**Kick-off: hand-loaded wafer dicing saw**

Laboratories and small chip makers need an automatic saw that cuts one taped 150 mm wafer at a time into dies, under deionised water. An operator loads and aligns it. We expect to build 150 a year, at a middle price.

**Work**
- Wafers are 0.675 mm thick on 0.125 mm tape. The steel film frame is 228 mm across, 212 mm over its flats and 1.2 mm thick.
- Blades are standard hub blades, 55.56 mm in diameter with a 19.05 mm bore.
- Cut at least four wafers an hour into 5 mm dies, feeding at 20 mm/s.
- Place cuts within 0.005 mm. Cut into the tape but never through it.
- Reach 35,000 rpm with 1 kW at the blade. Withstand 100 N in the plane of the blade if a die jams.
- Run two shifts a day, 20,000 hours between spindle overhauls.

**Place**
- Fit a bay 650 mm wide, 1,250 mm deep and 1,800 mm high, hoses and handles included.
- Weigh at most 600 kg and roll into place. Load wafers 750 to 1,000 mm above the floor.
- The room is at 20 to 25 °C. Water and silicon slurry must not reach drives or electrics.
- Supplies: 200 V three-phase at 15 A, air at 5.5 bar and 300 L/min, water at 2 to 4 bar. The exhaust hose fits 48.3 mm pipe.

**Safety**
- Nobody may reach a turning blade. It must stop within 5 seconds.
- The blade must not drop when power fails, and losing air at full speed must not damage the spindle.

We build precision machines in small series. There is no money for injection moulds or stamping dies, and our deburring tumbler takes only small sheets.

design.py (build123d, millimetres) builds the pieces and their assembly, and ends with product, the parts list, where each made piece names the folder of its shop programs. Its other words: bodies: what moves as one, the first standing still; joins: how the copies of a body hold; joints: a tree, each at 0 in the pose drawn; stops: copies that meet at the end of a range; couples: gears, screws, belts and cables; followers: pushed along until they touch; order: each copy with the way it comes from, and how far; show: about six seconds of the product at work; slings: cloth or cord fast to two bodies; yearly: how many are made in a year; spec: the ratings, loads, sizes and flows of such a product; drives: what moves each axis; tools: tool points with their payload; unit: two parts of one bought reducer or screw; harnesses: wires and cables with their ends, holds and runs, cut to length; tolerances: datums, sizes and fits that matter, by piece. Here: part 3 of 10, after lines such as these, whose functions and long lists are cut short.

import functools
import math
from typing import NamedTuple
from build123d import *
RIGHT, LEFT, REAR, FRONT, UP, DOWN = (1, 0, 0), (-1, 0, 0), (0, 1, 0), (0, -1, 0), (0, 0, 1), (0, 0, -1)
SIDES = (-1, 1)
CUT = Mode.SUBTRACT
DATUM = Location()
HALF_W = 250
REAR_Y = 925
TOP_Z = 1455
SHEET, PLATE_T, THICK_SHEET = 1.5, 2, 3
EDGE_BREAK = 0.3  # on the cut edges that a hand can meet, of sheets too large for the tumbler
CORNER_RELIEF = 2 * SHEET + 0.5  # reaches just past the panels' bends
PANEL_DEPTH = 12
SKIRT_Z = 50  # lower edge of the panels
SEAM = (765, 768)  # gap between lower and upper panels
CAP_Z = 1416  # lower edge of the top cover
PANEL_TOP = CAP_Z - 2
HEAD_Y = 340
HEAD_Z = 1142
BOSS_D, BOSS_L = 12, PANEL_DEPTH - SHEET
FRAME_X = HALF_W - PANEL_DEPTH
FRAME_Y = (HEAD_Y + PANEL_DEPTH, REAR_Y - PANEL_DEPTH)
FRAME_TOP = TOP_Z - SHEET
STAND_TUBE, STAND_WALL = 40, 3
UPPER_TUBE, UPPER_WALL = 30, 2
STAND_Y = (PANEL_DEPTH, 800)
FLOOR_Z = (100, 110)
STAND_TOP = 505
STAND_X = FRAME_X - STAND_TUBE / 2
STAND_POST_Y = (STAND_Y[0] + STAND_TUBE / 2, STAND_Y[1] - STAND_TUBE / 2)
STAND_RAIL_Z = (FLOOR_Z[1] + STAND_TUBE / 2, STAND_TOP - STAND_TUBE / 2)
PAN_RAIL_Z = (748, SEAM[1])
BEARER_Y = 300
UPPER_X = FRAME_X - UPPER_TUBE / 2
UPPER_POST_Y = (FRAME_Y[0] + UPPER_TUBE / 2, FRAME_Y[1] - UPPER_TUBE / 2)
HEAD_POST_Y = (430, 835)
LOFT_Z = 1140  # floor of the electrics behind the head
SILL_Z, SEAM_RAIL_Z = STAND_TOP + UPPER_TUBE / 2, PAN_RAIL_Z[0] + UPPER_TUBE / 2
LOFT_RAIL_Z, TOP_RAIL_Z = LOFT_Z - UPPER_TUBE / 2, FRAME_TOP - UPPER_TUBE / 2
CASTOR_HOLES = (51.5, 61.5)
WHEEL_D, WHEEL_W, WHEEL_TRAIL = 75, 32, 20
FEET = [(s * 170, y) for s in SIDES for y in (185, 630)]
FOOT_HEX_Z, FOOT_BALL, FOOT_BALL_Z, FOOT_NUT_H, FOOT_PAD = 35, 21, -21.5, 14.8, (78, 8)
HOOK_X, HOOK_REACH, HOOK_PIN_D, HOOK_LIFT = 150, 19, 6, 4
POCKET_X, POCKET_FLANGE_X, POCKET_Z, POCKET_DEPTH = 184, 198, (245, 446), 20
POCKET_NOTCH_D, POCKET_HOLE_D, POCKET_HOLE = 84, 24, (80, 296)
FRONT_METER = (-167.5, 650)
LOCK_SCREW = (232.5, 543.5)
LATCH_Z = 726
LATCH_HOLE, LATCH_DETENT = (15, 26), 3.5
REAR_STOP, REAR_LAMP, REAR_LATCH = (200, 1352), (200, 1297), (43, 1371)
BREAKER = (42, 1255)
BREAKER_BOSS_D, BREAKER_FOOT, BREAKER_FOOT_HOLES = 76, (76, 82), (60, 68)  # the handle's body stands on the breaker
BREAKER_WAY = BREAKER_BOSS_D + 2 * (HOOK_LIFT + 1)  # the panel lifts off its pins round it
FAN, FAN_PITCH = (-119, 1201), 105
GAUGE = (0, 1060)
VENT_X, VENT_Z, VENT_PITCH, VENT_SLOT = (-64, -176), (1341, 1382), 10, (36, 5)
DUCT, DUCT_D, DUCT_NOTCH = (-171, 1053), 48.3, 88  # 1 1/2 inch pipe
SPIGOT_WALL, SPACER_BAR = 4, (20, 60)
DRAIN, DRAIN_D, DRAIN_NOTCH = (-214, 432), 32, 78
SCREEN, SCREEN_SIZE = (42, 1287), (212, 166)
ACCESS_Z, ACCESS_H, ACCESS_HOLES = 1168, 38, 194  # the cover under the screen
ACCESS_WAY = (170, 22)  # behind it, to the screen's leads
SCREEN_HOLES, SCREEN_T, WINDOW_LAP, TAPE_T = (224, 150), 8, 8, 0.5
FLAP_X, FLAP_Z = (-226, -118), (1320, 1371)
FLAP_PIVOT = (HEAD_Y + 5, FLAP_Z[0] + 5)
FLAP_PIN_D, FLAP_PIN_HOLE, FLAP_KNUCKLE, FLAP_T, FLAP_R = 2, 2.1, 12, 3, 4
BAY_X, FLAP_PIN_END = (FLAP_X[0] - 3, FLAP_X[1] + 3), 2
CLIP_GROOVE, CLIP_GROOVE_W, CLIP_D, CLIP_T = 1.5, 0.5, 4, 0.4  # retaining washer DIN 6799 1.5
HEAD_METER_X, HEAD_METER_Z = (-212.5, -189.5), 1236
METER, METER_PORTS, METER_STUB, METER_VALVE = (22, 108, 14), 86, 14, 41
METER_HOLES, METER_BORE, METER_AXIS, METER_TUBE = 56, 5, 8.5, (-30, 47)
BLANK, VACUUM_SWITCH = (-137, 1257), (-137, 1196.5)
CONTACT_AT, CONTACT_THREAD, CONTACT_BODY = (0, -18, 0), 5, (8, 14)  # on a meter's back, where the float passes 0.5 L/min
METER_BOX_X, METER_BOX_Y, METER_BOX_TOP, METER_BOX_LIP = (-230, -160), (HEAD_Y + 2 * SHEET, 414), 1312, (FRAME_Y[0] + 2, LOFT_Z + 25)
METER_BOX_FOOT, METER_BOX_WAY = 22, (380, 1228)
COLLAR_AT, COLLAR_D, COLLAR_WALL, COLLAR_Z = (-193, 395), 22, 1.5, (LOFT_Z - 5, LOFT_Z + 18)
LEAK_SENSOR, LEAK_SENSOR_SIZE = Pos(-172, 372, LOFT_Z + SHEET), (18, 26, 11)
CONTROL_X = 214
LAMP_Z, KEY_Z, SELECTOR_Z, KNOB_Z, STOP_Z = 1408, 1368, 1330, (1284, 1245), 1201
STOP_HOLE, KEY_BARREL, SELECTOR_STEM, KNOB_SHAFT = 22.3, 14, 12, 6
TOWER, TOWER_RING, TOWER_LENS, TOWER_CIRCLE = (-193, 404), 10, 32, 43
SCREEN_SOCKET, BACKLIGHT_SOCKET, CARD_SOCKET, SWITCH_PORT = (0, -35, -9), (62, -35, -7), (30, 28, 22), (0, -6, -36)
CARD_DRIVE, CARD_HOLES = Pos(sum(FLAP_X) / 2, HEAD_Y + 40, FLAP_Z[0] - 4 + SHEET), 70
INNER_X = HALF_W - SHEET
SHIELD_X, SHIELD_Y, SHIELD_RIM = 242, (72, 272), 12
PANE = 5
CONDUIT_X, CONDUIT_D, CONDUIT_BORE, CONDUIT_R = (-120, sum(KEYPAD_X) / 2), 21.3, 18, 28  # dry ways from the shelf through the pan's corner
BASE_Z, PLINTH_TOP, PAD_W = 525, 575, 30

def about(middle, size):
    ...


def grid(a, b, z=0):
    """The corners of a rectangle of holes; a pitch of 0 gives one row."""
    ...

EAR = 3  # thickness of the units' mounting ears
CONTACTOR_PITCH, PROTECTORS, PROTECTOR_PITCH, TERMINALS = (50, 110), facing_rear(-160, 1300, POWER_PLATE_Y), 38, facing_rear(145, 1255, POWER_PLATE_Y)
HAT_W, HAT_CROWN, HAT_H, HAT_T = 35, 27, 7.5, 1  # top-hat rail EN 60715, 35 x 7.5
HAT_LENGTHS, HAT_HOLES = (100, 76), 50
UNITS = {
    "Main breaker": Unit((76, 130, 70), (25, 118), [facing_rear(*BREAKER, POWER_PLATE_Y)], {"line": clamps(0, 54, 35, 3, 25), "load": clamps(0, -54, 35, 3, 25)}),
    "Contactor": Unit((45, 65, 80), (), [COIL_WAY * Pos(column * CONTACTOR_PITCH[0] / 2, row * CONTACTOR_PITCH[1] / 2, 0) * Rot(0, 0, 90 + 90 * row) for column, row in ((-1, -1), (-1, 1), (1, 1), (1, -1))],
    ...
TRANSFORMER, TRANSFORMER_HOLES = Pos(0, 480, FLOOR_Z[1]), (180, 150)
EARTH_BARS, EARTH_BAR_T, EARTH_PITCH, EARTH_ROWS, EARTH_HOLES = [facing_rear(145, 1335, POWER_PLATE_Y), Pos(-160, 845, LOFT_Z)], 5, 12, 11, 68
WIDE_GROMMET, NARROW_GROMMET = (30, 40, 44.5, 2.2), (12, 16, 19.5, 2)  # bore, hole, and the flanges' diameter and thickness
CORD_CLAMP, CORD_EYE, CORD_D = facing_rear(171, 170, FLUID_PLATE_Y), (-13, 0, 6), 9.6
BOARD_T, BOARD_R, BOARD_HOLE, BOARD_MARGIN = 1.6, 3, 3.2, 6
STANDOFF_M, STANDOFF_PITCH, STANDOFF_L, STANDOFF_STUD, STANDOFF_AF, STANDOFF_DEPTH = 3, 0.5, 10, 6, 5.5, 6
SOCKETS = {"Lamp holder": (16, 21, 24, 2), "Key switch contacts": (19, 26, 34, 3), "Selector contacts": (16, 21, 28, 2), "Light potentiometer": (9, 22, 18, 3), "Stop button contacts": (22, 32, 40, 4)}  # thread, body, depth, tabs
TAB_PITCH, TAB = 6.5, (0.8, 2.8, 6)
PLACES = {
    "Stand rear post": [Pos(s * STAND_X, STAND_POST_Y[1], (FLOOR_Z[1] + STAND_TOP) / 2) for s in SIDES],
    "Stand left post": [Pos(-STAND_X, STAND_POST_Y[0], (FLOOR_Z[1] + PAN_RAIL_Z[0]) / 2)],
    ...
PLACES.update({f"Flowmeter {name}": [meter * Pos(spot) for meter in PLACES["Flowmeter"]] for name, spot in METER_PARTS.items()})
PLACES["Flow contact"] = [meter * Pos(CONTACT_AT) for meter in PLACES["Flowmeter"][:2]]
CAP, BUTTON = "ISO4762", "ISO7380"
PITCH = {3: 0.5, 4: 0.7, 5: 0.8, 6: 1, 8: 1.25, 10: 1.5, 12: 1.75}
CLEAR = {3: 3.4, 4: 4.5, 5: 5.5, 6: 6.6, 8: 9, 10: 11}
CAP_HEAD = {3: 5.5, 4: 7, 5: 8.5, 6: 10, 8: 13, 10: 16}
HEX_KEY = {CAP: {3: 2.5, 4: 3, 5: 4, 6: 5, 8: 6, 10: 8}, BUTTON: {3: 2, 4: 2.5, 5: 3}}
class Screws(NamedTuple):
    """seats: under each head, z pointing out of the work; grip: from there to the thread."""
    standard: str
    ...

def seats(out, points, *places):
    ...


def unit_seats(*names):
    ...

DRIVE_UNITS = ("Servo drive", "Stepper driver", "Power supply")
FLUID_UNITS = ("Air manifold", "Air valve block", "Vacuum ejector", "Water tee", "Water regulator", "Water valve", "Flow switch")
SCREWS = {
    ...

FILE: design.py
    "Transformer screw": Screws(CAP, 8, 12, EAR, seats(UP, grid(*TRANSFORMER_HOLES, EAR), TRANSFORMER)),
    "Inverter screw": Screws(CAP, 4, 8, EAR, unit_seats("Spindle inverter", "Brake resistor")),
    "Receiver screw": Screws(CAP, 4, 12, EAR, unit_seats("Air receiver")),
    "Power unit screw": Screws(CAP, 4, 8, EAR, unit_seats("Main breaker")),
    "Breaker drive screw": Screws(CAP, 4, 8, EAR, seats(UP, grid(*BREAKER_FOOT_HOLES, UNITS["Main breaker"].size[2] + EAR), *PLACES["Main breaker"])),
    "Mounting rail screw": Screws(BUTTON, 4, 6, HAT_T, seats(UP, grid(HAT_HOLES, 0, HAT_T), *PLACES["Mounting rail"], PROTECTORS)),
    "Earth bar screw": Screws(CAP, 4, 10, EARTH_BAR_T, seats(UP, grid(EARTH_HOLES, 0, EARTH_BAR_T), *EARTH_BARS)),
    "Filter set screw": Screws(CAP, 4, 8, EAR, unit_seats("Air filter set")),
    "Board screw": Screws(BUTTON, 3, 6, BOARD_T, seats(UP, [(0, 0, STANDOFF_L + BOARD_T)], *PLACES["Standoff"])),
    "Drive unit screw": Screws(CAP, 4, 8, EAR, unit_seats(*DRIVE_UNITS)),
    "Cord clamp screw": Screws(CAP, 4, 8, EAR, seats(UP, [(0, 0, EAR)], CORD_CLAMP)),
    "Fluid unit screw": Screws(CAP, 4, 8, EAR, unit_seats(*FLUID_UNITS)),
}
SHARED = {  # sets that take the same screw, which is one piece in the parts list
    "Small slide screw": ("X rail screw", "Z rail screw", "X carriage screw", "Z carriage screw", "Z nut screw", "Theta cap screw"),
    "Bed screw": ("Y rail screw", "X motor screw"),
    "Bracket screw": ("Z support screw", "Reader bracket screw"),
    "Gear unit screw": ("Input hub screw", "Reducer screw"),
    "Splash screw": ("Table cover screw", "Guard screw"),
    "Support screw": ("Fixed support screw", "Free support screw"),
    "Flange screw": ("Y motor screw", "Theta motor screw", "Receiver screw"),
    "Tie arm screw": ("Cable arm screw", "Saddle arm screw"),
    "Side panel screw": ("Lower side screw", "Upper side screw", "Bulkhead screw"),
    "Long mounting screw": ("Fluid plate screw", "Earth bar screw", "Guard cover screw"),
    "Long splash screw": ("Nozzle block screw", "Guard lock screw"),
    "Head screw": ("Head top screw", "Access cover screw"),
    "Mounting screw": ("Strap screw", "Inverter screw", "Power unit screw", "Drive unit screw", "Fluid unit screw", "Filter set screw", "Cord clamp screw", "Breaker drive screw", "Meter box screw",
                       "Loft screw", "Stay screw"),
    "Floor screw": ("Castor screw", "Transformer screw"),
    "Frame screw": ("Sill screw", "Drive plate screw"),
    "Slide screw": ("Y carriage screw", "Ball nut screw", "Z bracket screw", "Squaring block screw", "Squaring screw"),
    "Linear scale screw": ("Scale screw", "Reader screw"),
    "Fitting screw": ("Tie saddle screw", "Flowmeter screw", "Mounting rail screw"),
    "Table screw": ("Table skirt screw", "Height bracket screw"),
    "Panel screw": ("Shelf nose screw", "Top cover screw", "Lock screw", "Fan screw"),
    "Long chamber screw": ("Shutter guide screw", "Lid switch screw"),
    "Short chamber screw": ("Wiper screw", "Lid catch screw"),
    "Small panel screw": ("Service plate screw", "Shelf screw", "Curtain screw", "Tower screw", "Pocket screw", "Screen screw", "Card drive screw", "Board screw",
                          "Cover hinge screw", "Lid hinge screw", "Keeper screw", "Actuator screw"),
    "Long panel screw": ("Door handle screw", "Lid handle screw", "Bellows screw"),
}
SCREWS |= {piece: SCREWS[sets[0]]._replace(seats=[seat for name in sets for seat in SCREWS[name].seats]) for piece, sets in SHARED.items()}
ALIKE = {"Dowel": ("Upright dowel", "Saddle dowel", "Holder dowel"), "Small set screw": ("Jacket set screw", "Swivel set screw"), "Small gland": ("Camera gland", "Lock gland")}
PLACES |= {piece: [place for name in sets for place in PLACES[name]] for piece, sets in ALIKE.items()}
COUNT = {name: len(places) for name, places in PLACES.items()} | {name: len(screws.seats) for name, screws in SCREWS.items()}
LISTED_AS = {name: (piece, sum(COUNT[before] for before in sets[:k])) for piece, sets in (SHARED | ALIKE).items() for k, name in enumerate(sets)}
BOSSED = ("Lower side screw", "Upper side screw", "Bulkhead screw", "Head top screw", "Access cover screw", "Fluid plate screw")
PLACES["Panel boss"] = [seat * Pos(0, 0, -SCREWS[name].grip) for name in BOSSED for seat in SCREWS[name].seats]


def numbered(*names):
    """Names and numbers: "Pin" is all of them, "Pin-2" one, "Pin-2..4" a run and "Pin-1,3" a choice."""
    for name in names:
        piece, _, numbers = name.rpartition("-")
        if not numbers[0].isdigit():
            piece, numbers = name, f"1..{len(SCREWS[name].seats if name in SCREWS else PLACES.get(name, [DATUM]))}"
        for run in numbers.split(","):
            first, _, last = run.partition("..")
            yield from ((piece, k) for k in range(int(first), int(last or first) + 1))


def copies(*names):
    """The copies as the parts list has them."""
    listed = [(*LISTED_AS.get(name, (name, 0)), k) for name, k in numbered(*names)]
    return [f"{piece}-{before + k}" for piece, before, k in listed]


# ---- Nuts, inserts and bushes that give thin walls a full thread, and earth tabs
CLINCH, CLINCH_SHANK = {3: (6.3, 1.5, 4.2), 4: (7.9, 2, 5.4)}, 0.9  # diameter and height of the body, and diameter of the shank
INSERT_D, INSERT_L, INSERT_HOLE, SILL_BUSH_D, BUSH_PLAY = 4, 4, 4.1, 16, 0.1
EARTH_TAB, EARTH_TAB_FOOT, EARTH_TAB_LIFT, EARTH_TAB_TIP = (0.8, 6.3), (20, 14), 4, 14


class Nuts(NamedTuple):
    """walls: the thickness of each copy that takes such nuts, and the screws that go into them."""
    hole: float
    join: str
    from_behind: bool
    walls: dict

NUTS = {
    "Small clinch nut": Nuts(CLINCH[3][2], "press", True, {
        "Bulkhead-1": (SHEET, "Service plate screw", "Shutter guide screw"), "Pan-1": (SHEET, "Lid switch screw"), "Partition-1": (SHEET, "Curtain screw"), "Shelf-1": (SHEET, "Shelf screw"),
        "Front panel-1": (SHEET, "Pocket screw"), "Upper rear panel-1": (SHEET, "Breaker plate screw"), "Top cover-1": (SHEET, "Tower screw"), "Drive plate-1": (PLATE_T, "Standoff-1..4")}),
    "Clinch nut": Nuts(CLINCH[4][2], "press", True, {
        "Curb end-1": (PLATE_T, "Bellows screw-1..5"), "Curb end-2": (PLATE_T, "Bellows screw-16..20"), "Drive plate-1": (PLATE_T, "Drive unit screw"),
        "Power plate-1": (PLATE_T, "Power unit screw", "Mounting rail screw", "Earth bar screw-1,2", "Tie saddle screw-13,14", "Strap screw-1,3"),
        "Fluid plate-1": (PLATE_T, "Fluid unit screw", "Tie saddle screw-15,16", "Cord clamp screw")}),
    "Hinge insert": Nuts(INSERT_HOLE, "glue", False, {  # bonded, as acrylic crazes round a melted-in insert
        "Splash cover-1": (PANE, "Cover hinge screw-9..16"), "Splash door-1": (PANE, "Cover hinge screw-5..8", "Keeper screw"),
        "Lid rear leaf-1": (PANE, "Lid hinge screw-5..12"), "Lid front leaf-1": (PANE, "Actuator screw")}),
    "Panel boss": Nuts(BOSS_D + BUSH_PLAY, "weld", False, {"Top rail-1": (UPPER_WALL, "Top cover screw-1,2"), "Top rail-2": (UPPER_WALL, "Top cover screw-3,4")}),  # dressed flush, as the bushes are
    "Sill bush": Nuts(SILL_BUSH_D, "weld", False, {"Stand upper rail-1": (STAND_WALL, "Sill screw-1,2"), "Stand upper rail-2": (STAND_WALL, "Sill screw-3,4")}),
}
EARTH_STRAPS = {  # the way that both tabs point; then for each the copy, the spot on it, and the way that its face looks
    "Stand": (REAR, ("Stand upper rail-2", (FRAME_X, 600, STAND_RAIL_Z[1] - 8), RIGHT), ("Sill-2", (FRAME_X, 600, SILL_Z + 5), RIGHT)),
    "Chamber": (DOWN, ("Bulkhead-1", (150, HEAD_Y + SHEET, 890), REAR), ("Upper post-2", (FRAME_X - UPPER_TUBE, UPPER_POST_Y[0], 890), LEFT)),
    "Head panel": (RIGHT, ("Head panel-1", (-160, HEAD_Y + SHEET, 1395), REAR), ("Upper cross rail-6", (-160, UPPER_POST_Y[0] + 5, FRAME_TOP - UPPER_TUBE), DOWN)),
    "Front panel": (DOWN, ("Front panel-1", (145, SHEET, 380), REAR), ("Stand right post-1", (FRAME_X - STAND_TUBE, STAND_POST_Y[0], 380), LEFT)),
    "Top cover": (REAR, ("Top cover-1", (150, 620, FRAME_TOP), DOWN), ("Top rail-2", (FRAME_X - UPPER_TUBE, 620, TOP_RAIL_Z), LEFT)),
    **{f"{level} rear panel": (DOWN, (f"{level} rear panel-1", (155, REAR_Y - SHEET, z), FRONT), ("Upper post-4", (FRAME_X - UPPER_TUBE, UPPER_POST_Y[1], z), LEFT)) for level, z in (("Lower", 690), ("Upper", 1040))},
    **{f"Lower {side} panel": (DOWN, (f"Lower {side} panel-1", (s * INNER_X, 110, 330), (-s, 0, 0)), (f"Stand {side} post-1", (s * STAND_X, STAND_Y[0] + STAND_TUBE, 330), REAR)) for s, side in zip(SIDES, ("left", "right"))},
    **{f"Upper {side} panel": (DOWN, (f"Upper {side} panel-1", (s * INNER_X, 760, 1330), (-s, 0, 0)), (post, (s * UPPER_X, HEAD_POST_Y[1] - UPPER_TUBE / 2, 1330), FRONT))
       for s, side, post in zip(SIDES, ("left", "right"), copies("Head post-3,4"))},
}
CHUCK_EARTH = Plane((-15, BEARER_Y + STAND_TUBE / 2, STAND_RAIL_Z[1] + 3), UP, REAR).location
FITTINGS = {}  # by the copy that carries them: each fitting, and its join


def add_fitting(host, piece, place, join):
    PLACES.setdefault(piece, []).append(place)
    FITTINGS.setdefault(host, {})[f"{piece}-{len(PLACES[piece])}"] = join


def thread_mouths(*names):
    """Where each of these screws or standoffs enters its thread."""
    return [SCREWS[name].seats[k - 1] * Pos(0, 0, -SCREWS[name].grip) if name in SCREWS else PLACES[name][k - 1] for name, k in numbered(*names)]


def place_fittings():
    for piece, nuts in NUTS.items():
        for host, (wall, *names) in nuts.walls.items():
            for mouth in thread_mouths(*names):
                add_fitting(host, piece, mouth * Pos(0, 0, -wall) * Rot(180, 0, 0) if nuts.from_behind else mouth, nuts.join)
    for way, *tabs in EARTH_STRAPS.values():
        for host, spot, face in tabs:
            add_fitting(host, "Earth tab", Plane(spot, way, face).location, "weld")
    add_fitting("Stand cross rail-5", "Earth tab", CHUCK_EARTH, "weld")


place_fittings()


# ---- Features; each works on the part that is being built
PLANES = {"X": Plane.YZ, "Y": Plane.XZ, "Z": Plane.XY}  # outlines are drawn in y, z; x, z; x, y
WAYS = {"X": RIGHT, "Y": REAR, "Z": UP}


def block(xs, ys, zs, mode=Mode.ADD):
    with Locations(tuple(sum(span) / 2 for span in (xs, ys, zs))):
        Box(*(abs(b - a) for a, b in (xs, ys, zs)), mode=mode)


def rods(points, way, d, length, mode=Mode.ADD):
    with Locations(*seats(way, points)):
        Cylinder(d / 2, length, align=(Align.CENTER, Align.CENTER, Align.MIN), mode=mode)


def drillings(points, way, d, depth, angle=118):
    """Blind holes that end in the drill's point."""
    with BuildPart(mode=Mode.PRIVATE) as drill:
        turned("Z", [(0, 0), (d / 2, 0), (d / 2, depth), (0, depth + d / 2 / math.tan(math.radians(angle / 2)))])
    add([seat * drill.part for seat in seats(way, points)], mode=CUT)


def outline(plane, corners):
    """A polygon; a corner's third number is its radius or, if negative, its chamfer."""
    with BuildSketch(plane) as sketch:
        Polygon(*[corner[:2] for corner in corners], align=None)
        for u, v, size in (corner for corner in corners if len(corner) > 2 and corner[2]):
            (fillet if size > 0 else chamfer)(sketch.vertices().sort_by_distance((u, v, 0))[0], abs(size))
    return sketch.sketch


def oblong(us, vs, radius=0):
    return [(us[0], vs[0], radius), (us[1], vs[0], radius), (us[1], vs[1], radius), (us[0], vs[1], radius)]


def section_plane(axis, at):
    return PLANES[axis].offset(-at if axis == "Y" else at)


def prism(axis, corners, span, mode=Mode.ADD, draft=0):
    extrude(outline(section_plane(axis, span[0]), corners), span[1] - span[0], dir=WAYS[axis], taper=draft, mode=mode)


def slots(axis, middles, length, width, span, turn=0, mode=CUT):
    with BuildSketch(section_plane(axis, span[0])) as sketch:
        with Locations(*middles):
            SlotOverall(length, width, rotation=turn)
    extrude(sketch.sketch, span[1] - span[0], dir=WAYS[axis], mode=mode)


def turned(axis, profile, mode=Mode.ADD):
    """Revolves corners (radius, place along the axis) about Y or Z."""
    revolve(outline(Plane.XY if axis == "Y" else Plane.XZ, profile), Axis.Y if axis == "Y" else Axis.Z, mode=mode)


def sleeve(axis, bore, d, span, mode=Mode.ADD, edge=0):
    turned(axis, oblong((bore / 2, d / 2), span, -edge), mode)


def drafted(axis, corners, start, end, draft=1, radius=0):
    """A solid that narrows from start to end, with the edges of its end rounded."""
    with BuildPart(mode=Mode.PRIVATE) as solid:
        extrude(outline(section_plane(axis, start), corners), abs(end - start), dir=Vector(WAYS[axis]) * math.copysign(1, end - start), taper=draft)
        if radius:
            fillet(solid.faces().sort_by(Axis((0, 0, 0), WAYS[axis]))[-(end > start)].edges(), radius)
    return solid.part


def inside_corners(part):
    """The sharp hollow edges of a casting."""
    sides = {}
    for face in part.faces():
        for edge in face.edges():
            sides.setdefault(edge, []).append((face.normal_at(edge @ 0.5), edge % 0.5))
    return [edge for edge, ((a, run), *others) in sides.items() for b, _ in others if a.dot(b) < 0.9 and a.cross(b).dot(run) < 0]


def hexagon(flats, span):
    with BuildSketch(Plane.XY.offset(span[0])) as sketch:
        RegularPolygon(flats / 2, 6, major_radius=False)
    extrude(sketch.sketch, span[1] - span[0])


def folded(axis, path, span, t=SHEET):
    """Bent sheet. The path runs round the outside of the first bend; a corner's third number is its outer radius."""
    spots = [Vector(*corner[:2]) for corner in path]
    runs = [(b - a).normalized() for a, b in zip(spots, spots[1:])]
    hand = math.copysign(1, runs[0].cross(runs[1]).Z)
    inward = [Vector(-run.Y, run.X) * hand for run in runs]
    near, far = [], []
    for k, spot in enumerate(spots):
        before, after = inward[max(k - 1, 0)], inward[min(k, len(runs) - 1)]
        back = spot + (before + after) * (t / (1 + before.dot(after)))
        outer = path[k][2] if len(path[k]) > 2 else 2 * t
        radii = (0, 0) if k in (0, len(runs)) else (outer, outer - t) if before.cross(after).Z * hand > 0 else (outer - t, outer)
        near.append((spot.X, spot.Y, radii[0]))
        far.append((back.X, back.Y, radii[1]))
    prism(axis, near + far[::-1], span)


def tray(axis, face, back, us, vs):
    """A panel square to the axis, with its four edges folded from face to back and its corners relieved."""
    for along, edges, span in zip({"X": "ZY", "Y": "ZX", "Z": "YX"}[axis], (us, vs), (vs, us)):
        path = [(edges[0], back), (edges[0], face), (edges[1], face), (edges[1], back)]
        depth_first = axis == "X" or axis + along == "YX"
        folded(along, [p[::-1] for p in path] if depth_first else path, (span[0] + CORNER_RELIEF, span[1] - CORNER_RELIEF))


def break_edges(sheet, size):
    """Breaks the cut edges on both sides of a sheet; size 0 leaves them as the laser does. Holes that lie under a head, latch or bezel come after it."""
    if not size:
        return
    sides = {}
    for face in sheet.faces():
        for edge in face.edges():
            sides.setdefault(edge, []).append(face)
    skin, rim = list(sheet.faces().sort_by(SortBy.AREA)[-2:]), []
    for face in skin:  # grows across the bends
        for edge in face.edges():
            one, other = sides[edge]
            if one.normal_at(edge @ 0.5).dot(other.normal_at(edge @ 0.5)) > 0.999:
                skin += [beyond for beyond in sides[edge] if beyond not in skin]
            else:
                rim.append(edge)
    chamfer(rim, size)


def bent_rod(points, radius, d, bore=0):
    spots = [Vector(p) for p in points]
    with BuildLine() as path:
        start = spots[0]
        for before, corner, after in zip(spots, spots[1:], spots[2:]):
            come, go = (corner - before).normalized(), (after - corner).normalized()
            setback = radius * math.tan(math.radians(come.get_angle(go)) / 2)
            Line(start, corner - come * setback)
            start = corner + go * setback
            TangentArc(corner - come * setback, start, tangent=come)
        Line(start, spots[-1])
    with BuildSketch(Plane(spots[0], z_dir=spots[1] - spots[0])) as section:
        Circle(d / 2)
        if bore:
            Circle(bore / 2, mode=CUT)
    sweep(section.sketch, path.wire())


def bores(name, origin, which, d, start, end):
    with Locations(*[origin.inverse() * seat * Pos(0, 0, -(start + end) / 2) for seat in SCREWS[name].seats[which]]):
        Cylinder(d / 2, end - start, mode=CUT)


def clearance(name, origin=DATUM, which=slice(None), sunk=0):
    """Through holes for a set of screws, counterbored if sunk."""
    screw = SCREWS[name]
    bores(name, origin, which, CLEAR[screw.d], 0, screw.grip + 0.5)
    if sunk:
        bores(name, origin, which, CAP_HEAD[screw.d] + 1, -sunk, 0)


def tapped(name, origin=DATUM, which=slice(None)):
    """Threads for a set of screws, three pitches past their tips."""
    screw = SCREWS[name]
    bores(name, origin, which, screw.d, screw.grip, screw.length + 3 * PITCH[screw.d])


def seat_holes(name, d):
    """A hole in the sheet under each copy of a piece."""
    with Locations(*PLACES[name]):
        Cylinder(d / 2, 2 * THICK_SHEET, mode=CUT)


def nut_holes(host, origin=DATUM):
    """The holes for all nuts, inserts and bushes of a copy."""
    for nuts in NUTS.values():
        wall, *names = nuts.walls.get(host, (0,))
        for mouth in thread_mouths(*names):
            plane = Plane(origin.inverse() * mouth)
            rods([plane.origin], -plane.z_dir, nuts.hole, wall, CUT)


def tabs(place, count):
    with Locations(*[place * Pos((k - (count - 1) / 2) * TAB_PITCH, 0, TAB[2] / 2) for k in range(count)]):
        Box(*TAB)


def latch_hole(x, z, ys):
    block(about(x, LATCH_HOLE[0]), ys, about(z, LATCH_HOLE[1]), CUT)
    slots("Y", [(x, z + LATCH_DETENT)], LATCH_HOLE[0] + 1.3, 2.5, ys)


def box_tube(axis, length, width, wall, height=None):
    height = height or width
    prism(axis, oblong(about(0, width), about(0, height), wall + 1), about(0, length))
    prism(axis, oblong(about(0, width - 2 * wall), about(0, height - 2 * wall), 1), about(0, length), CUT)


@functools.cache
def make_screw(standard, d, length):
    top = d if standard == CAP else 0.55 * d
    with BuildPart() as part:
        if standard == CAP:
            head = [(CAP_HEAD[d] / 2, 0), (CAP_HEAD[d] / 2, 0.9 * d), (CAP_HEAD[d] / 2 - 0.1 * d, top)]
        else:
            head = [(0.95 * d, 0), (0.95 * d, 0.08 * d), (0.75 * d, 0.38 * d, 0.8 * d), (0.42 * d, top)]
        turned("Z", [(0, -length), (0.38 * d, -length), (d / 2, 0.12 * d - length), (d / 2, 0), *head, (0, top)])
        with BuildSketch(Plane.XY.offset(top)):
            RegularPolygon(HEX_KEY[standard][d] / 2, 6, major_radius=False)
        extrude(amount=-0.55 * top, mode=CUT)
    return part.part


# ---- Stand and upper frame
def make_floor_plate(edge=EDGE_BREAK):
    """Carries castors, feet and the heavy electrics"""
    with BuildPart() as part:
        block((-FRAME_X, FRAME_X), STAND_Y, FLOOR_Z)
        break_edges(part, edge)
        for name in ("Castor screw", "Transformer screw", "Drive plate screw", "Receiver screw"):
            tapped(name)
        if edge:  # the threads are countersunk on the open underside
            chamfer(part.faces().sort_by(Axis.Z)[0].edges().filter_by(GeomType.CIRCLE), edge)
        rods([(x, y, FLOOR_Z[0]) for x, y in FEET], UP, 17, FLOOR_Z[1] - FLOOR_Z[0], CUT)
    return part.part


def make_stand_left_post():
    with BuildPart() as part:
        box_tube("Z", PAN_RAIL_Z[0] - FLOOR_Z[1], STAND_TUBE, STAND_WALL)
    return part.part


def make_stand_right_post():
    with BuildPart() as part:
        box_tube("Z", PAN_RAIL_Z[0] - FLOOR_Z[1], STAND_TUBE, STAND_WALL)
        tapped("Lock screw", PLACES["Stand right post"][0])
    return part.part


def make_stand_rear_post():
    with BuildPart() as part:
        box_tube("Z", STAND_TOP - FLOOR_Z[1], STAND_TUBE, STAND_WALL)
    return part.part


def make_stand_lower_rail():
    with BuildPart() as part:
        box_tube("Y", STAND_Y[1] - STAND_Y[0] - 2 * STAND_TUBE, STAND_TUBE, STAND_WALL)
    return part.part


def make_stand_upper_rail():
    with BuildPart() as part:
        add(make_stand_lower_rail())
        nut_holes("Stand upper rail-1", PLACES["Stand upper rail"][0])
    return part.part


def make_stand_cross_rail():
    with BuildPart() as part:
        box_tube("X", 2 * (FRAME_X - STAND_TUBE), STAND_TUBE, STAND_WALL)
    return part.part


def make_pan_rail():
    with BuildPart() as part:
        box_tube("X", 2 * FRAME_X, STAND_TUBE, UPPER_WALL, PAN_RAIL_Z[1] - PAN_RAIL_Z[0])
        for way, d in ((UP, CONDUIT_BORE), (DOWN, NARROW_GROMMET[1])):
            rods([(x, SHEET + CONDUIT_R - STAND_POST_Y[0], 0) for x in CONDUIT_X], way, d, STAND_TUBE / 2, CUT)
    return part.part


def make_base_pad():
    with BuildPart() as part:
        block(about(0, PAD_W), about(0, PAD_W), (0, BASE_Z - STAND_TOP))
        rods([(0, 0, 0)], UP, SCREWS["Base screw"].d, BASE_Z - STAND_TOP, CUT)
    return part.part


def make_drip_shield():
    """Roofs the drives and sheds any drip to the sides"""
    with BuildPart() as part:
        folded("X", [(y, STAND_TOP + z) for y, z in ((SHIELD_Y[0], SHIELD_RIM), (SHIELD_Y[0], 0), (SHIELD_Y[1], 0), (SHIELD_Y[1], SHIELD_RIM))], (-SHIELD_X, SHIELD_X))
    return part.part


def make_sill():
    with BuildPart() as part:
        box_tube("Y", FRAME_Y[1] - FRAME_Y[0], UPPER_TUBE, UPPER_WALL)
        clearance("Sill screw", PLACES["Sill"][0], slice(2), sunk=UPPER_TUBE)
    return part.part


def make_upper_post():
    with BuildPart() as part:
        box_tube("Z", LOFT_Z - STAND_TOP - UPPER_TUBE, UPPER_TUBE, UPPER_WALL)
    return part.part


def make_upper_side_rail():
    with BuildPart() as part:
        box_tube("Y", FRAME_Y[1] - FRAME_Y[0] - 2 * UPPER_TUBE, UPPER_TUBE, UPPER_WALL)
    return part.part


def make_upper_cross_rail():
    with BuildPart() as part:
        box_tube("X", 2 * (FRAME_X - UPPER_TUBE), UPPER_TUBE, UPPER_WALL)
    return part.part


def make_head_post():
    with BuildPart() as part:
        box_tube("Z", FRAME_TOP - UPPER_TUBE - LOFT_Z, UPPER_TUBE, UPPER_WALL)
    return part.part


def make_top_rail():
    with BuildPart() as part:
        box_tube("Y", FRAME_Y[1] - FRAME_Y[0], UPPER_TUBE, UPPER_WALL)
        nut_holes("Top rail-1", PLACES["Top rail"][0])
    return part.part


def make_loft_plate():
    """Keeps the electrics behind the head apart from the axes"""
    with BuildPart() as part:
        block(about(0, 2 * (FRAME_X - UPPER_TUBE)), (FRAME_Y[0] + UPPER_TUBE, FRAME_Y[1] - UPPER_TUBE), (LOFT_Z - THICK_SHEET, LOFT_Z))
        for name in ("Loft screw", "Meter box screw", "Inverter screw", "Earth bar screw", "Tie saddle screw"):
            tapped(name)
        seat_holes("Standoff", 3)
        seat_holes("Loft grommet", WIDE_GROMMET[1])
        slots("Z", [(COLLAR_AT[0], COLLAR_AT[1] - COLLAR_D / 2)], 2 * COLLAR_D + 2, COLLAR_D + 2, (LOFT_Z - THICK_SHEET, LOFT_Z), 90)
    return part.part


def make_panel_boss():
    with BuildPart() as part:
        sleeve("Z", 4, BOSS_D, (-BOSS_L, 0))
    return part.part


def make_sill_bush():
    with BuildPart() as part:
        sleeve("Z", SCREWS["Sill screw"].d, SILL_BUSH_D, (-BOSS_L, 0))
    return part.part


def make_clinch_nut(d):
    body, height, shank = CLINCH[d]
    with BuildPart() as part:
        sleeve("Z", d, body, (0, height))
        sleeve("Z", d, shank, (-CLINCH_SHANK, 0))
    return part.part


def make_hinge_insert():
    with BuildPart() as part:
        sleeve("Z", SCREWS["Cover hinge screw"].d, INSERT_D, (-INSERT_L, 0))
    return part.part


def make_earth_tab():
    """The foot takes two spot welds."""
    (t, width), (foot_l, foot_w), lift = EARTH_TAB, EARTH_TAB_FOOT, EARTH_TAB_LIFT
    with BuildPart() as part:
        block((4 - foot_l, 4), about(0, foot_w), (0, t))
        prism("Y", [(4 - t, 0), (4, 0), (4, lift - t), (EARTH_TAB_TIP, lift - t), (EARTH_TAB_TIP, lift), (4 - t, lift)], about(0, width))
    return part.part


def make_panel_pin():
    with BuildPart() as part:
        sleeve("Z", 0, HOOK_PIN_D, (0, HOOK_LIFT - 0.5))
    return part.part


def make_latch_keeper():
    with BuildPart() as part:
        block(about(0, 30), (LATCH_HOLE[1] / 2 + 1, PAN_RAIL_Z[0] - LATCH_Z), (-PANEL_DEPTH - 6, PLATE_T - PANEL_DEPTH - 6))
    return part.part


def make_upper_latch_keeper():
    with BuildPart() as part:
        block(about(0, 30), (LATCH_HOLE[1] / 2 + 1, FRAME_TOP - UPPER_TUBE - REAR_LATCH[1]), (-PANEL_DEPTH - 6, PLATE_T - PANEL_DEPTH - 6))
    return part.part


def make_meter_tab():
    with BuildPart() as part:
        block((STAND_TUBE - FRAME_X - FRONT_METER[0], 16), about(0, 116), (-SHEET, 0))
        clearance("Flowmeter screw", PLACES["Flowmeter"][2], slice(4, 6))
        rods(grid(0, METER_PORTS), DOWN, 10, SHEET, CUT)
    return part.part


def make_gauge_tab():
    with BuildPart() as part:
        block(about(0, 36), (-20, LOFT_Z - UPPER_TUBE - GAUGE[1]), (-PLATE_T, 0))
        rods([(0, 0, 0)], DOWN, 10.5, PLATE_T, CUT)
    return part.part


def make_drain_tab():
    with BuildPart() as part:
        block((-28, 22), (-28, STAND_TOP - DRAIN[1]), (-THICK_SHEET, 0))
        rods([(0, 0, 0)], DOWN, 34, THICK_SHEET, CUT)
    return part.part


def make_duct_plate():
    """Carries the duct's spigot, and steps out to fill the open end of the panel's notch."""
    with BuildPart() as part:
        folded("Y", [(-32, 0), (32, 0), (32, BOSS_L), (64, BOSS_L)], about(3, DUCT_NOTCH - 8))
        rods([(0, 0, 0)], UP, DUCT_D + 0.2, SHEET, CUT)
    return part.part


def make_duct_plate_spacer():
    with BuildPart() as part:
        block(about(52, SPACER_BAR[0]), about(0, SPACER_BAR[1]), (0, BOSS_L))
    return part.part


def make_duct_spigot():
    with BuildPart() as part:
        sleeve("Z", DUCT_D - 2 * SPIGOT_WALL, DUCT_D, (0, 115))
    return part.part


def make_castor_plate():
    with BuildPart() as part:
        prism("Z", oblong(about(0, 67), about(0, 77), 6), (-3, 0))
        sleeve("Z", 0, 56, (-10, -3))
        rods(grid(*CASTOR_HOLES), DOWN, CLEAR[8], 3, CUT)
    return part.part


def make_castor_fork():
    axle = WHEEL_D / 2 - FLOOR_Z[0]
    with BuildPart() as part:
        prism("Y", [(-20, -16), (WHEEL_TRAIL - 10, axle - 10, 6), (WHEEL_TRAIL + 12, axle - 10, 6), (20, -16)], about(0, WHEEL_W + 9))
        block((-40, 60), about(0, WHEEL_W + 2), (-90, -16), CUT)
        sleeve("Z", 0, 56, (-18, -10))
        rods([(WHEEL_TRAIL, -WHEEL_W / 2 - 7, axle)], REAR, 10, WHEEL_W + 14)
    return part.part


def make_castor_wheel():
    with BuildPart() as part:
        turned("Y", [(5, -WHEEL_W / 2), (WHEEL_D / 2, -WHEEL_W / 2, 4), (WHEEL_D / 2, WHEEL_W / 2, 4), (5, WHEEL_W / 2)])
    return part.part


def make_levelling_foot():
    with BuildPart() as part:
        turned("Z", [(0, 0), (8, 0), (8, 98.8), (6.8, 100), (0, 100)])
        with BuildSketch():
            RegularPolygon(12, 6, major_radius=False)
        extrude(amount=-9)
        sleeve("Z", 0, 0.58 * FOOT_BALL, (FOOT_BALL_Z, -9))
        with Locations((0, 0, FOOT_BALL_Z)):
            Sphere(FOOT_BALL / 2)
    return part.part


def make_foot_base():
    top = FOOT_BALL_Z + 0.24 * FOOT_BALL
    with BuildPart() as part:
        turned("Z", [(0, -FOOT_HEX_Z), (40, -FOOT_HEX_Z), (40, 5.2 - FOOT_HEX_Z, 2.08), (0.85 * FOOT_BALL, top - 0.2 * FOOT_BALL), (0.72 * FOOT_BALL, top), (0, top)])
        with Locations((0, 0, FOOT_BALL_Z)):
            Sphere(FOOT_BALL / 2 + 0.1, mode=CUT)
    return part.part


def make_nut(d, flats, height):
    with BuildPart() as part:
        with BuildSketch():
            RegularPolygon(flats / 2, 6, major_radius=False)
            Circle(d / 2, mode=CUT)
        extrude(amount=height)
    return part.part


# ---- Panels
def make_front_panel(edge=EDGE_BREAK):
    with BuildPart() as part:
        tray("Y", 0, PANEL_DEPTH, (-HALF_W, HALF_W), (SKIRT_Z, SEAM[0]))
        block(about(FRONT_METER[0], 28), (0, SHEET), about(FRONT_METER[1], 112), CUT)
        slots("Y", [(LOCK_SCREW[0] + 15, LOCK_SCREW[1])], 40, 10, (0, PANEL_DEPTH))
        break_edges(part, edge)
        latch_hole(0, LATCH_Z, (0, SHEET))
        nut_holes("Front panel-1")
    return part.part


def make_pocket(edge=EDGE_BREAK):
    half = [(POCKET_FLANGE_X, 0), (POCKET_X - SHEET, 0), (POCKET_X - SHEET, SHEET - POCKET_DEPTH)]
    with BuildPart() as part:
        folded("Z", half + [(-x, y) for x, y in half[::-1]], (POCKET_Z[0] + CORNER_RELIEF, POCKET_Z[1]))
        folded("X", [(-POCKET_DEPTH, POCKET_Z[0] + 20), (-POCKET_DEPTH, POCKET_Z[0]), (-0.5, POCKET_Z[0])], about(0, 2 * (POCKET_X - CORNER_RELIEF)))
        rods([(0, 0, POCKET_Z[1] + 3)], FRONT, POCKET_NOTCH_D, POCKET_DEPTH, CUT)
        fillet(part.edges().filter_by(Axis.Y).group_by(Axis.Z)[-1].filter_by_position(Axis.X, -POCKET_NOTCH_D, POCKET_NOTCH_D), 6)
        rods([(s * POCKET_HOLE[0], 0, POCKET_HOLE[1]) for s in SIDES], FRONT, POCKET_HOLE_D, POCKET_DEPTH, CUT)
        break_edges(part, edge)
        clearance("Pocket screw")
    return part.part


def make_lock_tab():
    edge = INNER_X - LOCK_SCREW[0]
    with BuildPart() as part:
        folded("Y", [(-8, 0), (edge, 0), (edge, PANEL_DEPTH - 2 * SHEET)], about(0, 36))
        rods([(0, 0, 0)], UP, CLEAR[4], SHEET, CUT)
    return part.part


def make_panel_hook():
    with BuildPart() as part:
        folded("X", [(20, -SHEET), (0, -SHEET), (0, -HOOK_REACH - 7)], about(0, 30))
        rods([(0, 0, -HOOK_REACH)], REAR, HOOK_PIN_D + 1, SHEET, CUT)
    return part.part


def make_panel_latch():
    with BuildPart() as part:
        prism("Z", oblong(about(0, 19), about(0, 30), 2), (0, 2.5))
        prism("X", [(-6, 0), (13, 0), (13, -PANEL_DEPTH - 6), (19.5, -PANEL_DEPTH - 6), (19.5, -PANEL_DEPTH - 9), (-6, -PANEL_DEPTH - 9)], about(0, LATCH_HOLE[0]))
        prism("Z", [(-6.5, -12), (6.5, -12), (6.5, 6), (2, 6), (2, -5), (-2, -5), (-2, 6), (-6.5, 6)], (0.5, 2.5), CUT)
        for side in SIDES:  # sprung arms with a detent bead, and a barb behind the sheet
            edge = side * LATCH_HOLE[0] / 2
            rods([(edge - side * 0.6, LATCH_DETENT, 0)], DOWN, 2.4, SHEET)
            block(about(edge - side * 1.7, 1), (-6, 13), (-PANEL_DEPTH - 9, 0), CUT)
            prism("Y", [(edge, -SHEET), (edge + side * 0.6, -SHEET), (edge, -7)], (-2, 9))
    return part.part


def make_lower_right_panel(edge=EDGE_BREAK):
    with BuildPart() as part:
        tray("X", HALF_W, FRAME_X, (PANEL_DEPTH + 3, REAR_Y), (SKIRT_Z, SEAM[0]))
        break_edges(part, edge)
        clearance("Lower side screw", which=slice(4, 8))
    return part.part


def make_lower_left_panel(edge=EDGE_BREAK):
    with BuildPart() as part:
        add(make_lower_right_panel(edge))
        mirror(about=Plane.YZ, mode=Mode.REPLACE)
    return part.part


def make_upper_right_panel(edge=EDGE_BREAK):
    with BuildPart() as part:
        tray("X", HALF_W, FRAME_X, (FRAME_Y[0] + 1, REAR_Y), (SEAM[1], PANEL_TOP))
        break_edges(part, edge)
        clearance("Upper side screw", which=slice(4, 8))
    return part.part


def make_upper_left_panel(edge=EDGE_BREAK):
    with BuildPart() as part:
        add(make_upper_right_panel(edge))
        mirror(about=Plane.YZ, mode=Mode.REPLACE)
    return part.part


def make_lower_rear_panel(edge=EDGE_BREAK):
    with BuildPart() as part:
        tray("Y", REAR_Y, FRAME_Y[1], about(0, 2 * FRAME_X - 4), (SKIRT_Z, SEAM[1] - HOOK_LIFT - 1))  # lifts off its pins under the upper panel
        slots("Y", [(DRAIN[0] - DRAIN_NOTCH / 2, DRAIN[1])], 2 * DRAIN_NOTCH, DRAIN_NOTCH, (FRAME_Y[1], REAR_Y))
        break_edges(part, edge)
        latch_hole(0, LATCH_Z, (REAR_Y - SHEET, REAR_Y))
    return part.part


def make_upper_rear_panel(edge=EDGE_BREAK):
    skin = (REAR_Y - SHEET, REAR_Y)
    with BuildPart() as part:
        tray("Y", REAR_Y, FRAME_Y[1], about(0, 2 * FRAME_X - 4), (SEAM[1], CAP_Z - HOOK_LIFT - 1))  # lifts off its pins under the top cover
        slots("Y", [(DUCT[0] - DUCT_NOTCH / 2, DUCT[1])], 2 * DUCT_NOTCH, DUCT_NOTCH, (FRAME_Y[1], REAR_Y))
        slots("Y", [(x + (k - 3.5) * VENT_PITCH, z) for x in VENT_X for z in VENT_Z for k in range(8)], *VENT_SLOT, skin, 90)
        for (x, z), d in ((FAN, 114), (GAUGE, 47)):
            rods([(x, REAR_Y, z)], FRONT, d, SHEET, CUT)
        break_edges(part, edge)
        latch_hole(*REAR_LATCH, skin)
        for (x, z), d in ((REAR_STOP, STOP_HOLE), (REAR_LAMP, 16.2), (BREAKER, BREAKER_WAY)):
            rods([(x, REAR_Y, z)], FRONT, d, SHEET, CUT)
        clearance("Fan screw")
        nut_holes("Upper rear panel-1")
    return part.part


def make_top_cover(edge=EDGE_BREAK):
    with BuildPart() as part:
        folded("Y", [(-HALF_W, CAP_Z), (-HALF_W, TOP_Z), (HALF_W, TOP_Z), (HALF_W, CAP_Z)], (FRAME_Y[0] + 1, REAR_Y - CORNER_RELIEF))
        folded("X", [(REAR_Y, CAP_Z), (REAR_Y, TOP_Z), (FRAME_Y[1], TOP_Z)], about(0, 2 * (HALF_W - CORNER_RELIEF)))
        rods([(*TOWER, TOP_Z)], DOWN, 16, SHEET, CUT)  # the tower's leads
        break_edges(part, edge)
        clearance("Top cover screw")
        nut_holes("Top cover-1")
    return part.part


def access_way(ys):
    prism("Y", oblong(about(SCREEN[0], ACCESS_WAY[0]), about(ACCESS_Z, ACCESS_WAY[1]), 5), ys, CUT)


def make_access_cover():
    with BuildPart() as part:
        prism("Y", oblong(about(SCREEN[0], SCREEN_SIZE[0]), about(ACCESS_Z, ACCESS_H), 2), (HEAD_Y - SHEET, HEAD_Y))
        clearance("Access cover screw")
    return part.part


def make_head_panel(edge=EDGE_BREAK):
    skin = (HEAD_Y, HEAD_Y + SHEET)
    with BuildPart() as part:
        tray("Y", HEAD_Y, FRAME_Y[0], (-HALF_W, HALF_W), (HEAD_Z, TOP_Z))
        prism("Y", oblong(about(SCREEN[0], SCREEN_SIZE[0]), about(SCREEN[1], SCREEN_SIZE[1]), 2), skin, CUT)
        block((FLAP_X[0] - 1, FLAP_X[1] + 1), skin, (FLAP_Z[0], FLAP_Z[1] + 1), CUT)
        block(about(sum(HEAD_METER_X) / 2, 47), skin, about(HEAD_METER_Z, METER[1] + 2), CUT)
        access_way(skin)
        break_edges(part, edge)
        for (x, z), size in ((BLANK, (22, 25)), (VACUUM_SWITCH, (27, 27))):
            block(about(x, size[0]), skin, about(z, size[1]), CUT)
        for z, d in ((LAMP_Z, 16.2), (KEY_Z, 19.2), (SELECTOR_Z, 16.2), (KNOB_Z[0], 9.2), (KNOB_Z[1], 9.2), (STOP_Z, STOP_HOLE)):
            rods([(CONTROL_X, HEAD_Y, z)], REAR, d, SHEET, CUT)
        clearance("Head top screw")
        clearance("Access cover screw")
    return part.part


# ---- Head
def make_meter_bracket():
    half = [(HEAD_Y + SHEET, 72), (HEAD_Y + SHEET, 58), (HEAD_Y + 10, 58)]
    with BuildPart() as part:
        folded("X", [(y, HEAD_METER_Z + z) for y, z in half] + [(y, HEAD_METER_Z - z) for y, z in half[::-1]], about(sum(HEAD_METER_X) / 2, 50))
        clearance("Flowmeter screw", which=slice(4))
        seat_holes("Flow contact", CONTACT_BODY[0] + 1)
        rods([(x, HEAD_Y + 10, HEAD_METER_Z + s * METER_PORTS / 2) for x in HEAD_METER_X for s in SIDES], REAR, 10, SHEET, CUT)
    return part.part


def make_meter_box():
    """Tray, back and roof round the meters' hose joints, shut in front by the head panel: no water line lies open to the electrics"""
    (front, back), lip = METER_BOX_Y, METER_BOX_LIP
    with BuildPart() as part:
        folded("X", [lip, (lip[0], LOFT_Z), (back, LOFT_Z), (back, METER_BOX_TOP), (front, METER_BOX_TOP)], METER_BOX_X)
        rods([(*COLLAR_AT, LOFT_Z)], UP, COLLAR_D + BUSH_PLAY, SHEET, CUT)
    return part.part


def meter_box_side(left, sole):
    (front, back), step = METER_BOX_Y, LOFT_Z + 10
    prism("X", [(METER_BOX_LIP[0], sole), (back, sole), (back, METER_BOX_TOP, 3), (front, METER_BOX_TOP), (front, step), (METER_BOX_LIP[0], step)], (left, left + PLATE_T))


def make_meter_box_left_side():
    with BuildPart() as part:
        meter_box_side(METER_BOX_X[0] - PLATE_T, LOFT_Z)
    return part.part

def make_meter_box_right_side():
    x, bend = METER_BOX_X[1], LOFT_Z + 3 * PLATE_T
    with BuildPart() as part:
        meter_box_side(x, bend)
        folded("Y", [(x, bend), (x, LOFT_Z), (x + METER_BOX_FOOT, LOFT_Z)], (METER_BOX_LIP[0], METER_BOX_Y[1]), PLATE_T)
        rods([(x, *METER_BOX_WAY)], RIGHT, NARROW_GROMMET[1], PLATE_T, CUT)
        clearance("Meter box screw")
    return part.part


def make_hose_collar():
    """Leads the hoses from the tray down through the loft's floor, and is the tray's overflow"""
    with BuildPart() as part:
        sleeve("Z", COLLAR_D - 2 * COLLAR_WALL, COLLAR_D, (0, COLLAR_Z[1] - COLLAR_Z[0]))
    return part.part


def make_leak_sensor():
    width, length, height = LEAK_SENSOR_SIZE
    with BuildPart() as part:
        prism("Z", oblong(about(0, width), about(0, length), 4), (0, height))
    return part.part


def make_flow_contact():
    d, length = CONTACT_BODY
    with BuildPart() as part:
        turned("Z", [(0, -length), (d / 2, -length, -1), (d / 2, 0), (CONTACT_THREAD / 2, 0), (CONTACT_THREAD / 2, 4, -0.5), (0, 4)])
    return part.part


def make_flowmeter():
    with BuildPart() as part:
        block(about(0, METER[0]), about(0, METER[1]), (0, METER[2]))
        chamfer(part.edges().filter_by(Axis.Y).group_by(Axis.Z)[-1], 3)
        slots("Z", [(0, 2)], 62, 8, (METER[2] - 2, METER[2]), 90)
        with Locations(*[(6, y, METER[2]) for y in range(-24, 33, 8)]):  # scale
            Box(3, 0.6, 1, mode=CUT)
        rods(grid(0, METER_PORTS), DOWN, 9, METER_STUB)
        rods(grid(0, METER_PORTS), DOWN, 6.2, METER_STUB, CUT)  # push-in ports
        rods(grid(0, METER_HOLES), UP, 4, 5, CUT)
        rods([CONTACT_AT], UP, CONTACT_THREAD, 5, CUT)
        rods([(0, METER_TUBE[0], METER_AXIS)], REAR, METER_BORE, METER_TUBE[1] - METER_TUBE[0], CUT)
        rods([(0, METER_VALVE, METER[2])], DOWN, METER_BORE + 1, METER[2] - METER_AXIS, CUT)  # the float goes in here
    return part.part


def make_flowmeter_valve():
    with BuildPart() as part:
        hexagon(15, (0, 5))
        sleeve("Z", 0, 9, (5, 8.5))
        sleeve("Z", 0, 4.1, (2, 8.5), CUT)
    return part.part


def make_flowmeter_knob():
    with BuildPart() as part:
        turned("Z", [(0, 2), (2, 2), (2, 9), (7, 9), (7, 19, 1.5), (0, 19)])
    return part.part


def make_flowmeter_plug():
    with BuildPart() as part:
        turned("Z", [(0, -2), ((METER_BORE + 1) / 2, -2), ((METER_BORE + 1) / 2, 0), (6, 0), (6, 2.5, -0.5), (0, 2.5)])
        block(about(0, 12), about(0, 1.2), (1.3, 2.5), CUT)
    return part.part


def make_flowmeter_float():
    with BuildPart() as part:
        turned("Y", [(0, 0), (1, 0), (METER_BORE / 2 - 0.1, 5), (METER_BORE / 2 - 0.1, 7), (0, 7)])
    return part.part


def make_screen_window():
    with BuildPart() as part:
        block(*(about(0, side + 2 * WINDOW_LAP) for side in SCREEN_SIZE), (0, SHEET))
    return part.part


def make_window_tape():
    with BuildPart() as part:
        block(*(about(0, side + 2 * WINDOW_LAP) for side in SCREEN_SIZE), (0, TAPE_T))
        block(*(about(0, side + 4) for side in SCREEN_SIZE), (0, TAPE_T), CUT)
    return part.part


def make_screen():
    with BuildPart() as part:
        block(about(0, 236), about(0, 182), (0, SCREEN_T))
        block(about(0, SCREEN_SIZE[0] - 2), about(0, SCREEN_SIZE[1] - 6), (SCREEN_T - 0.5, SCREEN_T), CUT)
        rods(grid(*SCREEN_HOLES), UP, 3, 5, CUT)
        for (x, y, z), width in ((SCREEN_SOCKET, 40), (BACKLIGHT_SOCKET, 12)):
            block(about(x, width), about(y, 9), (z, 0))
            block(about(x, width - 2), about(y, 7), (z, -1), CUT)
    return part.part


def make_screen_stand():
    with BuildPart() as part:
        folded("X", [(FRAME_Y[0], 1390), (FRAME_Y[0], LOFT_Z), (410, LOFT_Z)], about(SCREEN[0], 250), PLATE_T)
        prism("Y", oblong(about(SCREEN[0], 170), about(SCREEN[1], 110), 8), (FRAME_Y[0], FRAME_Y[0] + PLATE_T), CUT)
        access_way((FRAME_Y[0], FRAME_Y[0] + PLATE_T))
        clearance("Screen screw")
        clearance("Loft screw", which=slice(2))
    return part.part


def make_card_bay():
    with BuildPart() as part:
        folded("Y", [(BAY_X[0], FLAP_Z[1]), (BAY_X[0], FLAP_Z[0] - 4), (BAY_X[1], FLAP_Z[0] - 4), (BAY_X[1], FLAP_Z[1])], (HEAD_Y + SHEET, HEAD_Y + 60))
        rods([(BAY_X[0], *FLAP_PIVOT)], RIGHT, FLAP_PIN_HOLE, BAY_X[1] - BAY_X[0], CUT)
        clearance("Card drive screw")
    return part.part


def make_card_flap():
    width, height = FLAP_X[1] - FLAP_X[0], FLAP_Z[1] - FLAP_PIVOT[1]
    with BuildPart() as part:
        prism("X", [(-5, height), (-5, -4.3, FLAP_R), (4, -4.3, FLAP_R), (4, 4), (FLAP_T - 5, 4), (FLAP_T - 5, height)], about(0, width))
        block(about(0, width - 2 * FLAP_KNUCKLE), (FLAP_T - 5, 4), (-5, 4), CUT)
        rods([(-width / 2, 0, 0)], RIGHT, FLAP_PIN_HOLE, width, CUT)
    return part.part


def make_flap_pin():
    width = BAY_X[1] - BAY_X[0]
    with BuildPart() as part:
        sleeve("Z", 0, FLAP_PIN_D, about(0, width + 2 * FLAP_PIN_END))
        for side in SIDES:
            sleeve("Z", CLIP_GROOVE, FLAP_PIN_D, about(side * (width + CLIP_GROOVE_W) / 2, CLIP_GROOVE_W), CUT)
    return part.part


def make_flap_clip():
    with BuildPart() as part:
        sleeve("Z", CLIP_GROOVE, CLIP_D, (0, CLIP_T))
        block((0, CLIP_D), about(0, 1.28), (0, CLIP_T), CUT)
    return part.part


def make_card_drive():
    with BuildPart() as part:
        prism("X", [(-28, 0), (28, 0), (28, 45), (-37, 45), (-37, 18), (-28, 18)], about(0, 100))
        block(about(0, 56), (-37, -5), about(32, 4), CUT)
        rods(grid(CARD_HOLES, 0), UP, 3, 6, CUT)
        with Locations(CARD_SOCKET):
            Box(13, 12, 6, mode=CUT)
    return part.part


def make_blanking_plug():
    with BuildPart() as part:
        block(about(0, 25), about(0, 29), (0, 2))
        block(about(0, 22), about(0, 25), (-8, 0))
        block(about(0, 19), about(0, 22), (-5, 2), CUT)
    return part.part


def make_vacuum_switch():
    with BuildPart() as part:
        prism("Z", oblong(about(0, 31), about(0, 31), 2), (0, 5))
        block(about(0, 27), about(0, 27), (-26, 0))
        block(about(0, 24), (-2, 12), (4.4, 5), CUT)
        rods([(x, -9, 5) for x in (-8, 0, 8)], UP, 5, 0.8)
        rods([SWITCH_PORT], UP, 9, 10)
        rods([SWITCH_PORT], UP, 4.2, 10, CUT)
    return part.part


def make_lamp():
    with BuildPart() as part:
        turned("Z", [(0, -12), (8, -12), (8, 0), (10, 0), (10, 3), (8, 3), (8, 8, 4), (0, 8)])
    return part.part


def make_panel_socket(name):
    """The ring nut of a panel device, with the contacts behind it."""
    d, body, depth, count = SOCKETS[name]
    with BuildPart() as part:
        sleeve("Z", 0, body, (-depth, 0))
        sleeve("Z", 0, d, (-12, 0), CUT)
        tabs(Pos(0, 0, -depth - TAB[2]), count)
    return part.part


def make_key_switch():
    with BuildPart() as part:
        turned("Z", [(0, -12), (9.5, -12), (9.5, 0), (12, 0), (11, 4), (0, 4)])
        sleeve("Z", 0, KEY_BARREL + 0.1, (-8, 4), CUT)
    return part.part


def make_key():
    with BuildPart() as part:
        sleeve("Z", 0, KEY_BARREL, (-8, 6))
        prism("X", [(-4, 6), (4, 6), (4, 11), (11, 14, 3), (11, 30, 6), (-11, 30, 6), (-11, 14, 3), (-4, 11)], about(0, 2))
        with Locations((0, -15, 24)):  # ring with the spare key
            Torus(10, 0.8)
        prism("Z", [(-9, -21, 4), (-9, -37, 3), (-3, -40), (-3, -52), (3, -52), (3, -40), (9, -37, 3), (9, -21, 4)], about(24, 2))
    return part.part


def make_selector():
    with BuildPart() as part:
        turned("Z", [(0, -12), (8, -12), (8, 0), (10, 0), (9, 5.8), (0, 5.8)])
        sleeve("Z", 0, SELECTOR_STEM + 0.1, (-6, 6), CUT)
    return part.part


def make_selector_knob():
    with BuildPart() as part:
        sleeve("Z", 0, SELECTOR_STEM, (-6, 6))
        prism("Z", oblong(about(0, 5), about(0, 17), 2), (6, 15))
    return part.part


def make_light_knob_bush():
    with BuildPart() as part:
        turned("Z", [(0, -10), (4.5, -10), (4.5, 0), (10.5, 0), (10.5, 3), (8.5, 3.8), (0, 3.8)])
        sleeve("Z", 0, KNOB_SHAFT + 0.1, (-8, 4), CUT)
    return part.part
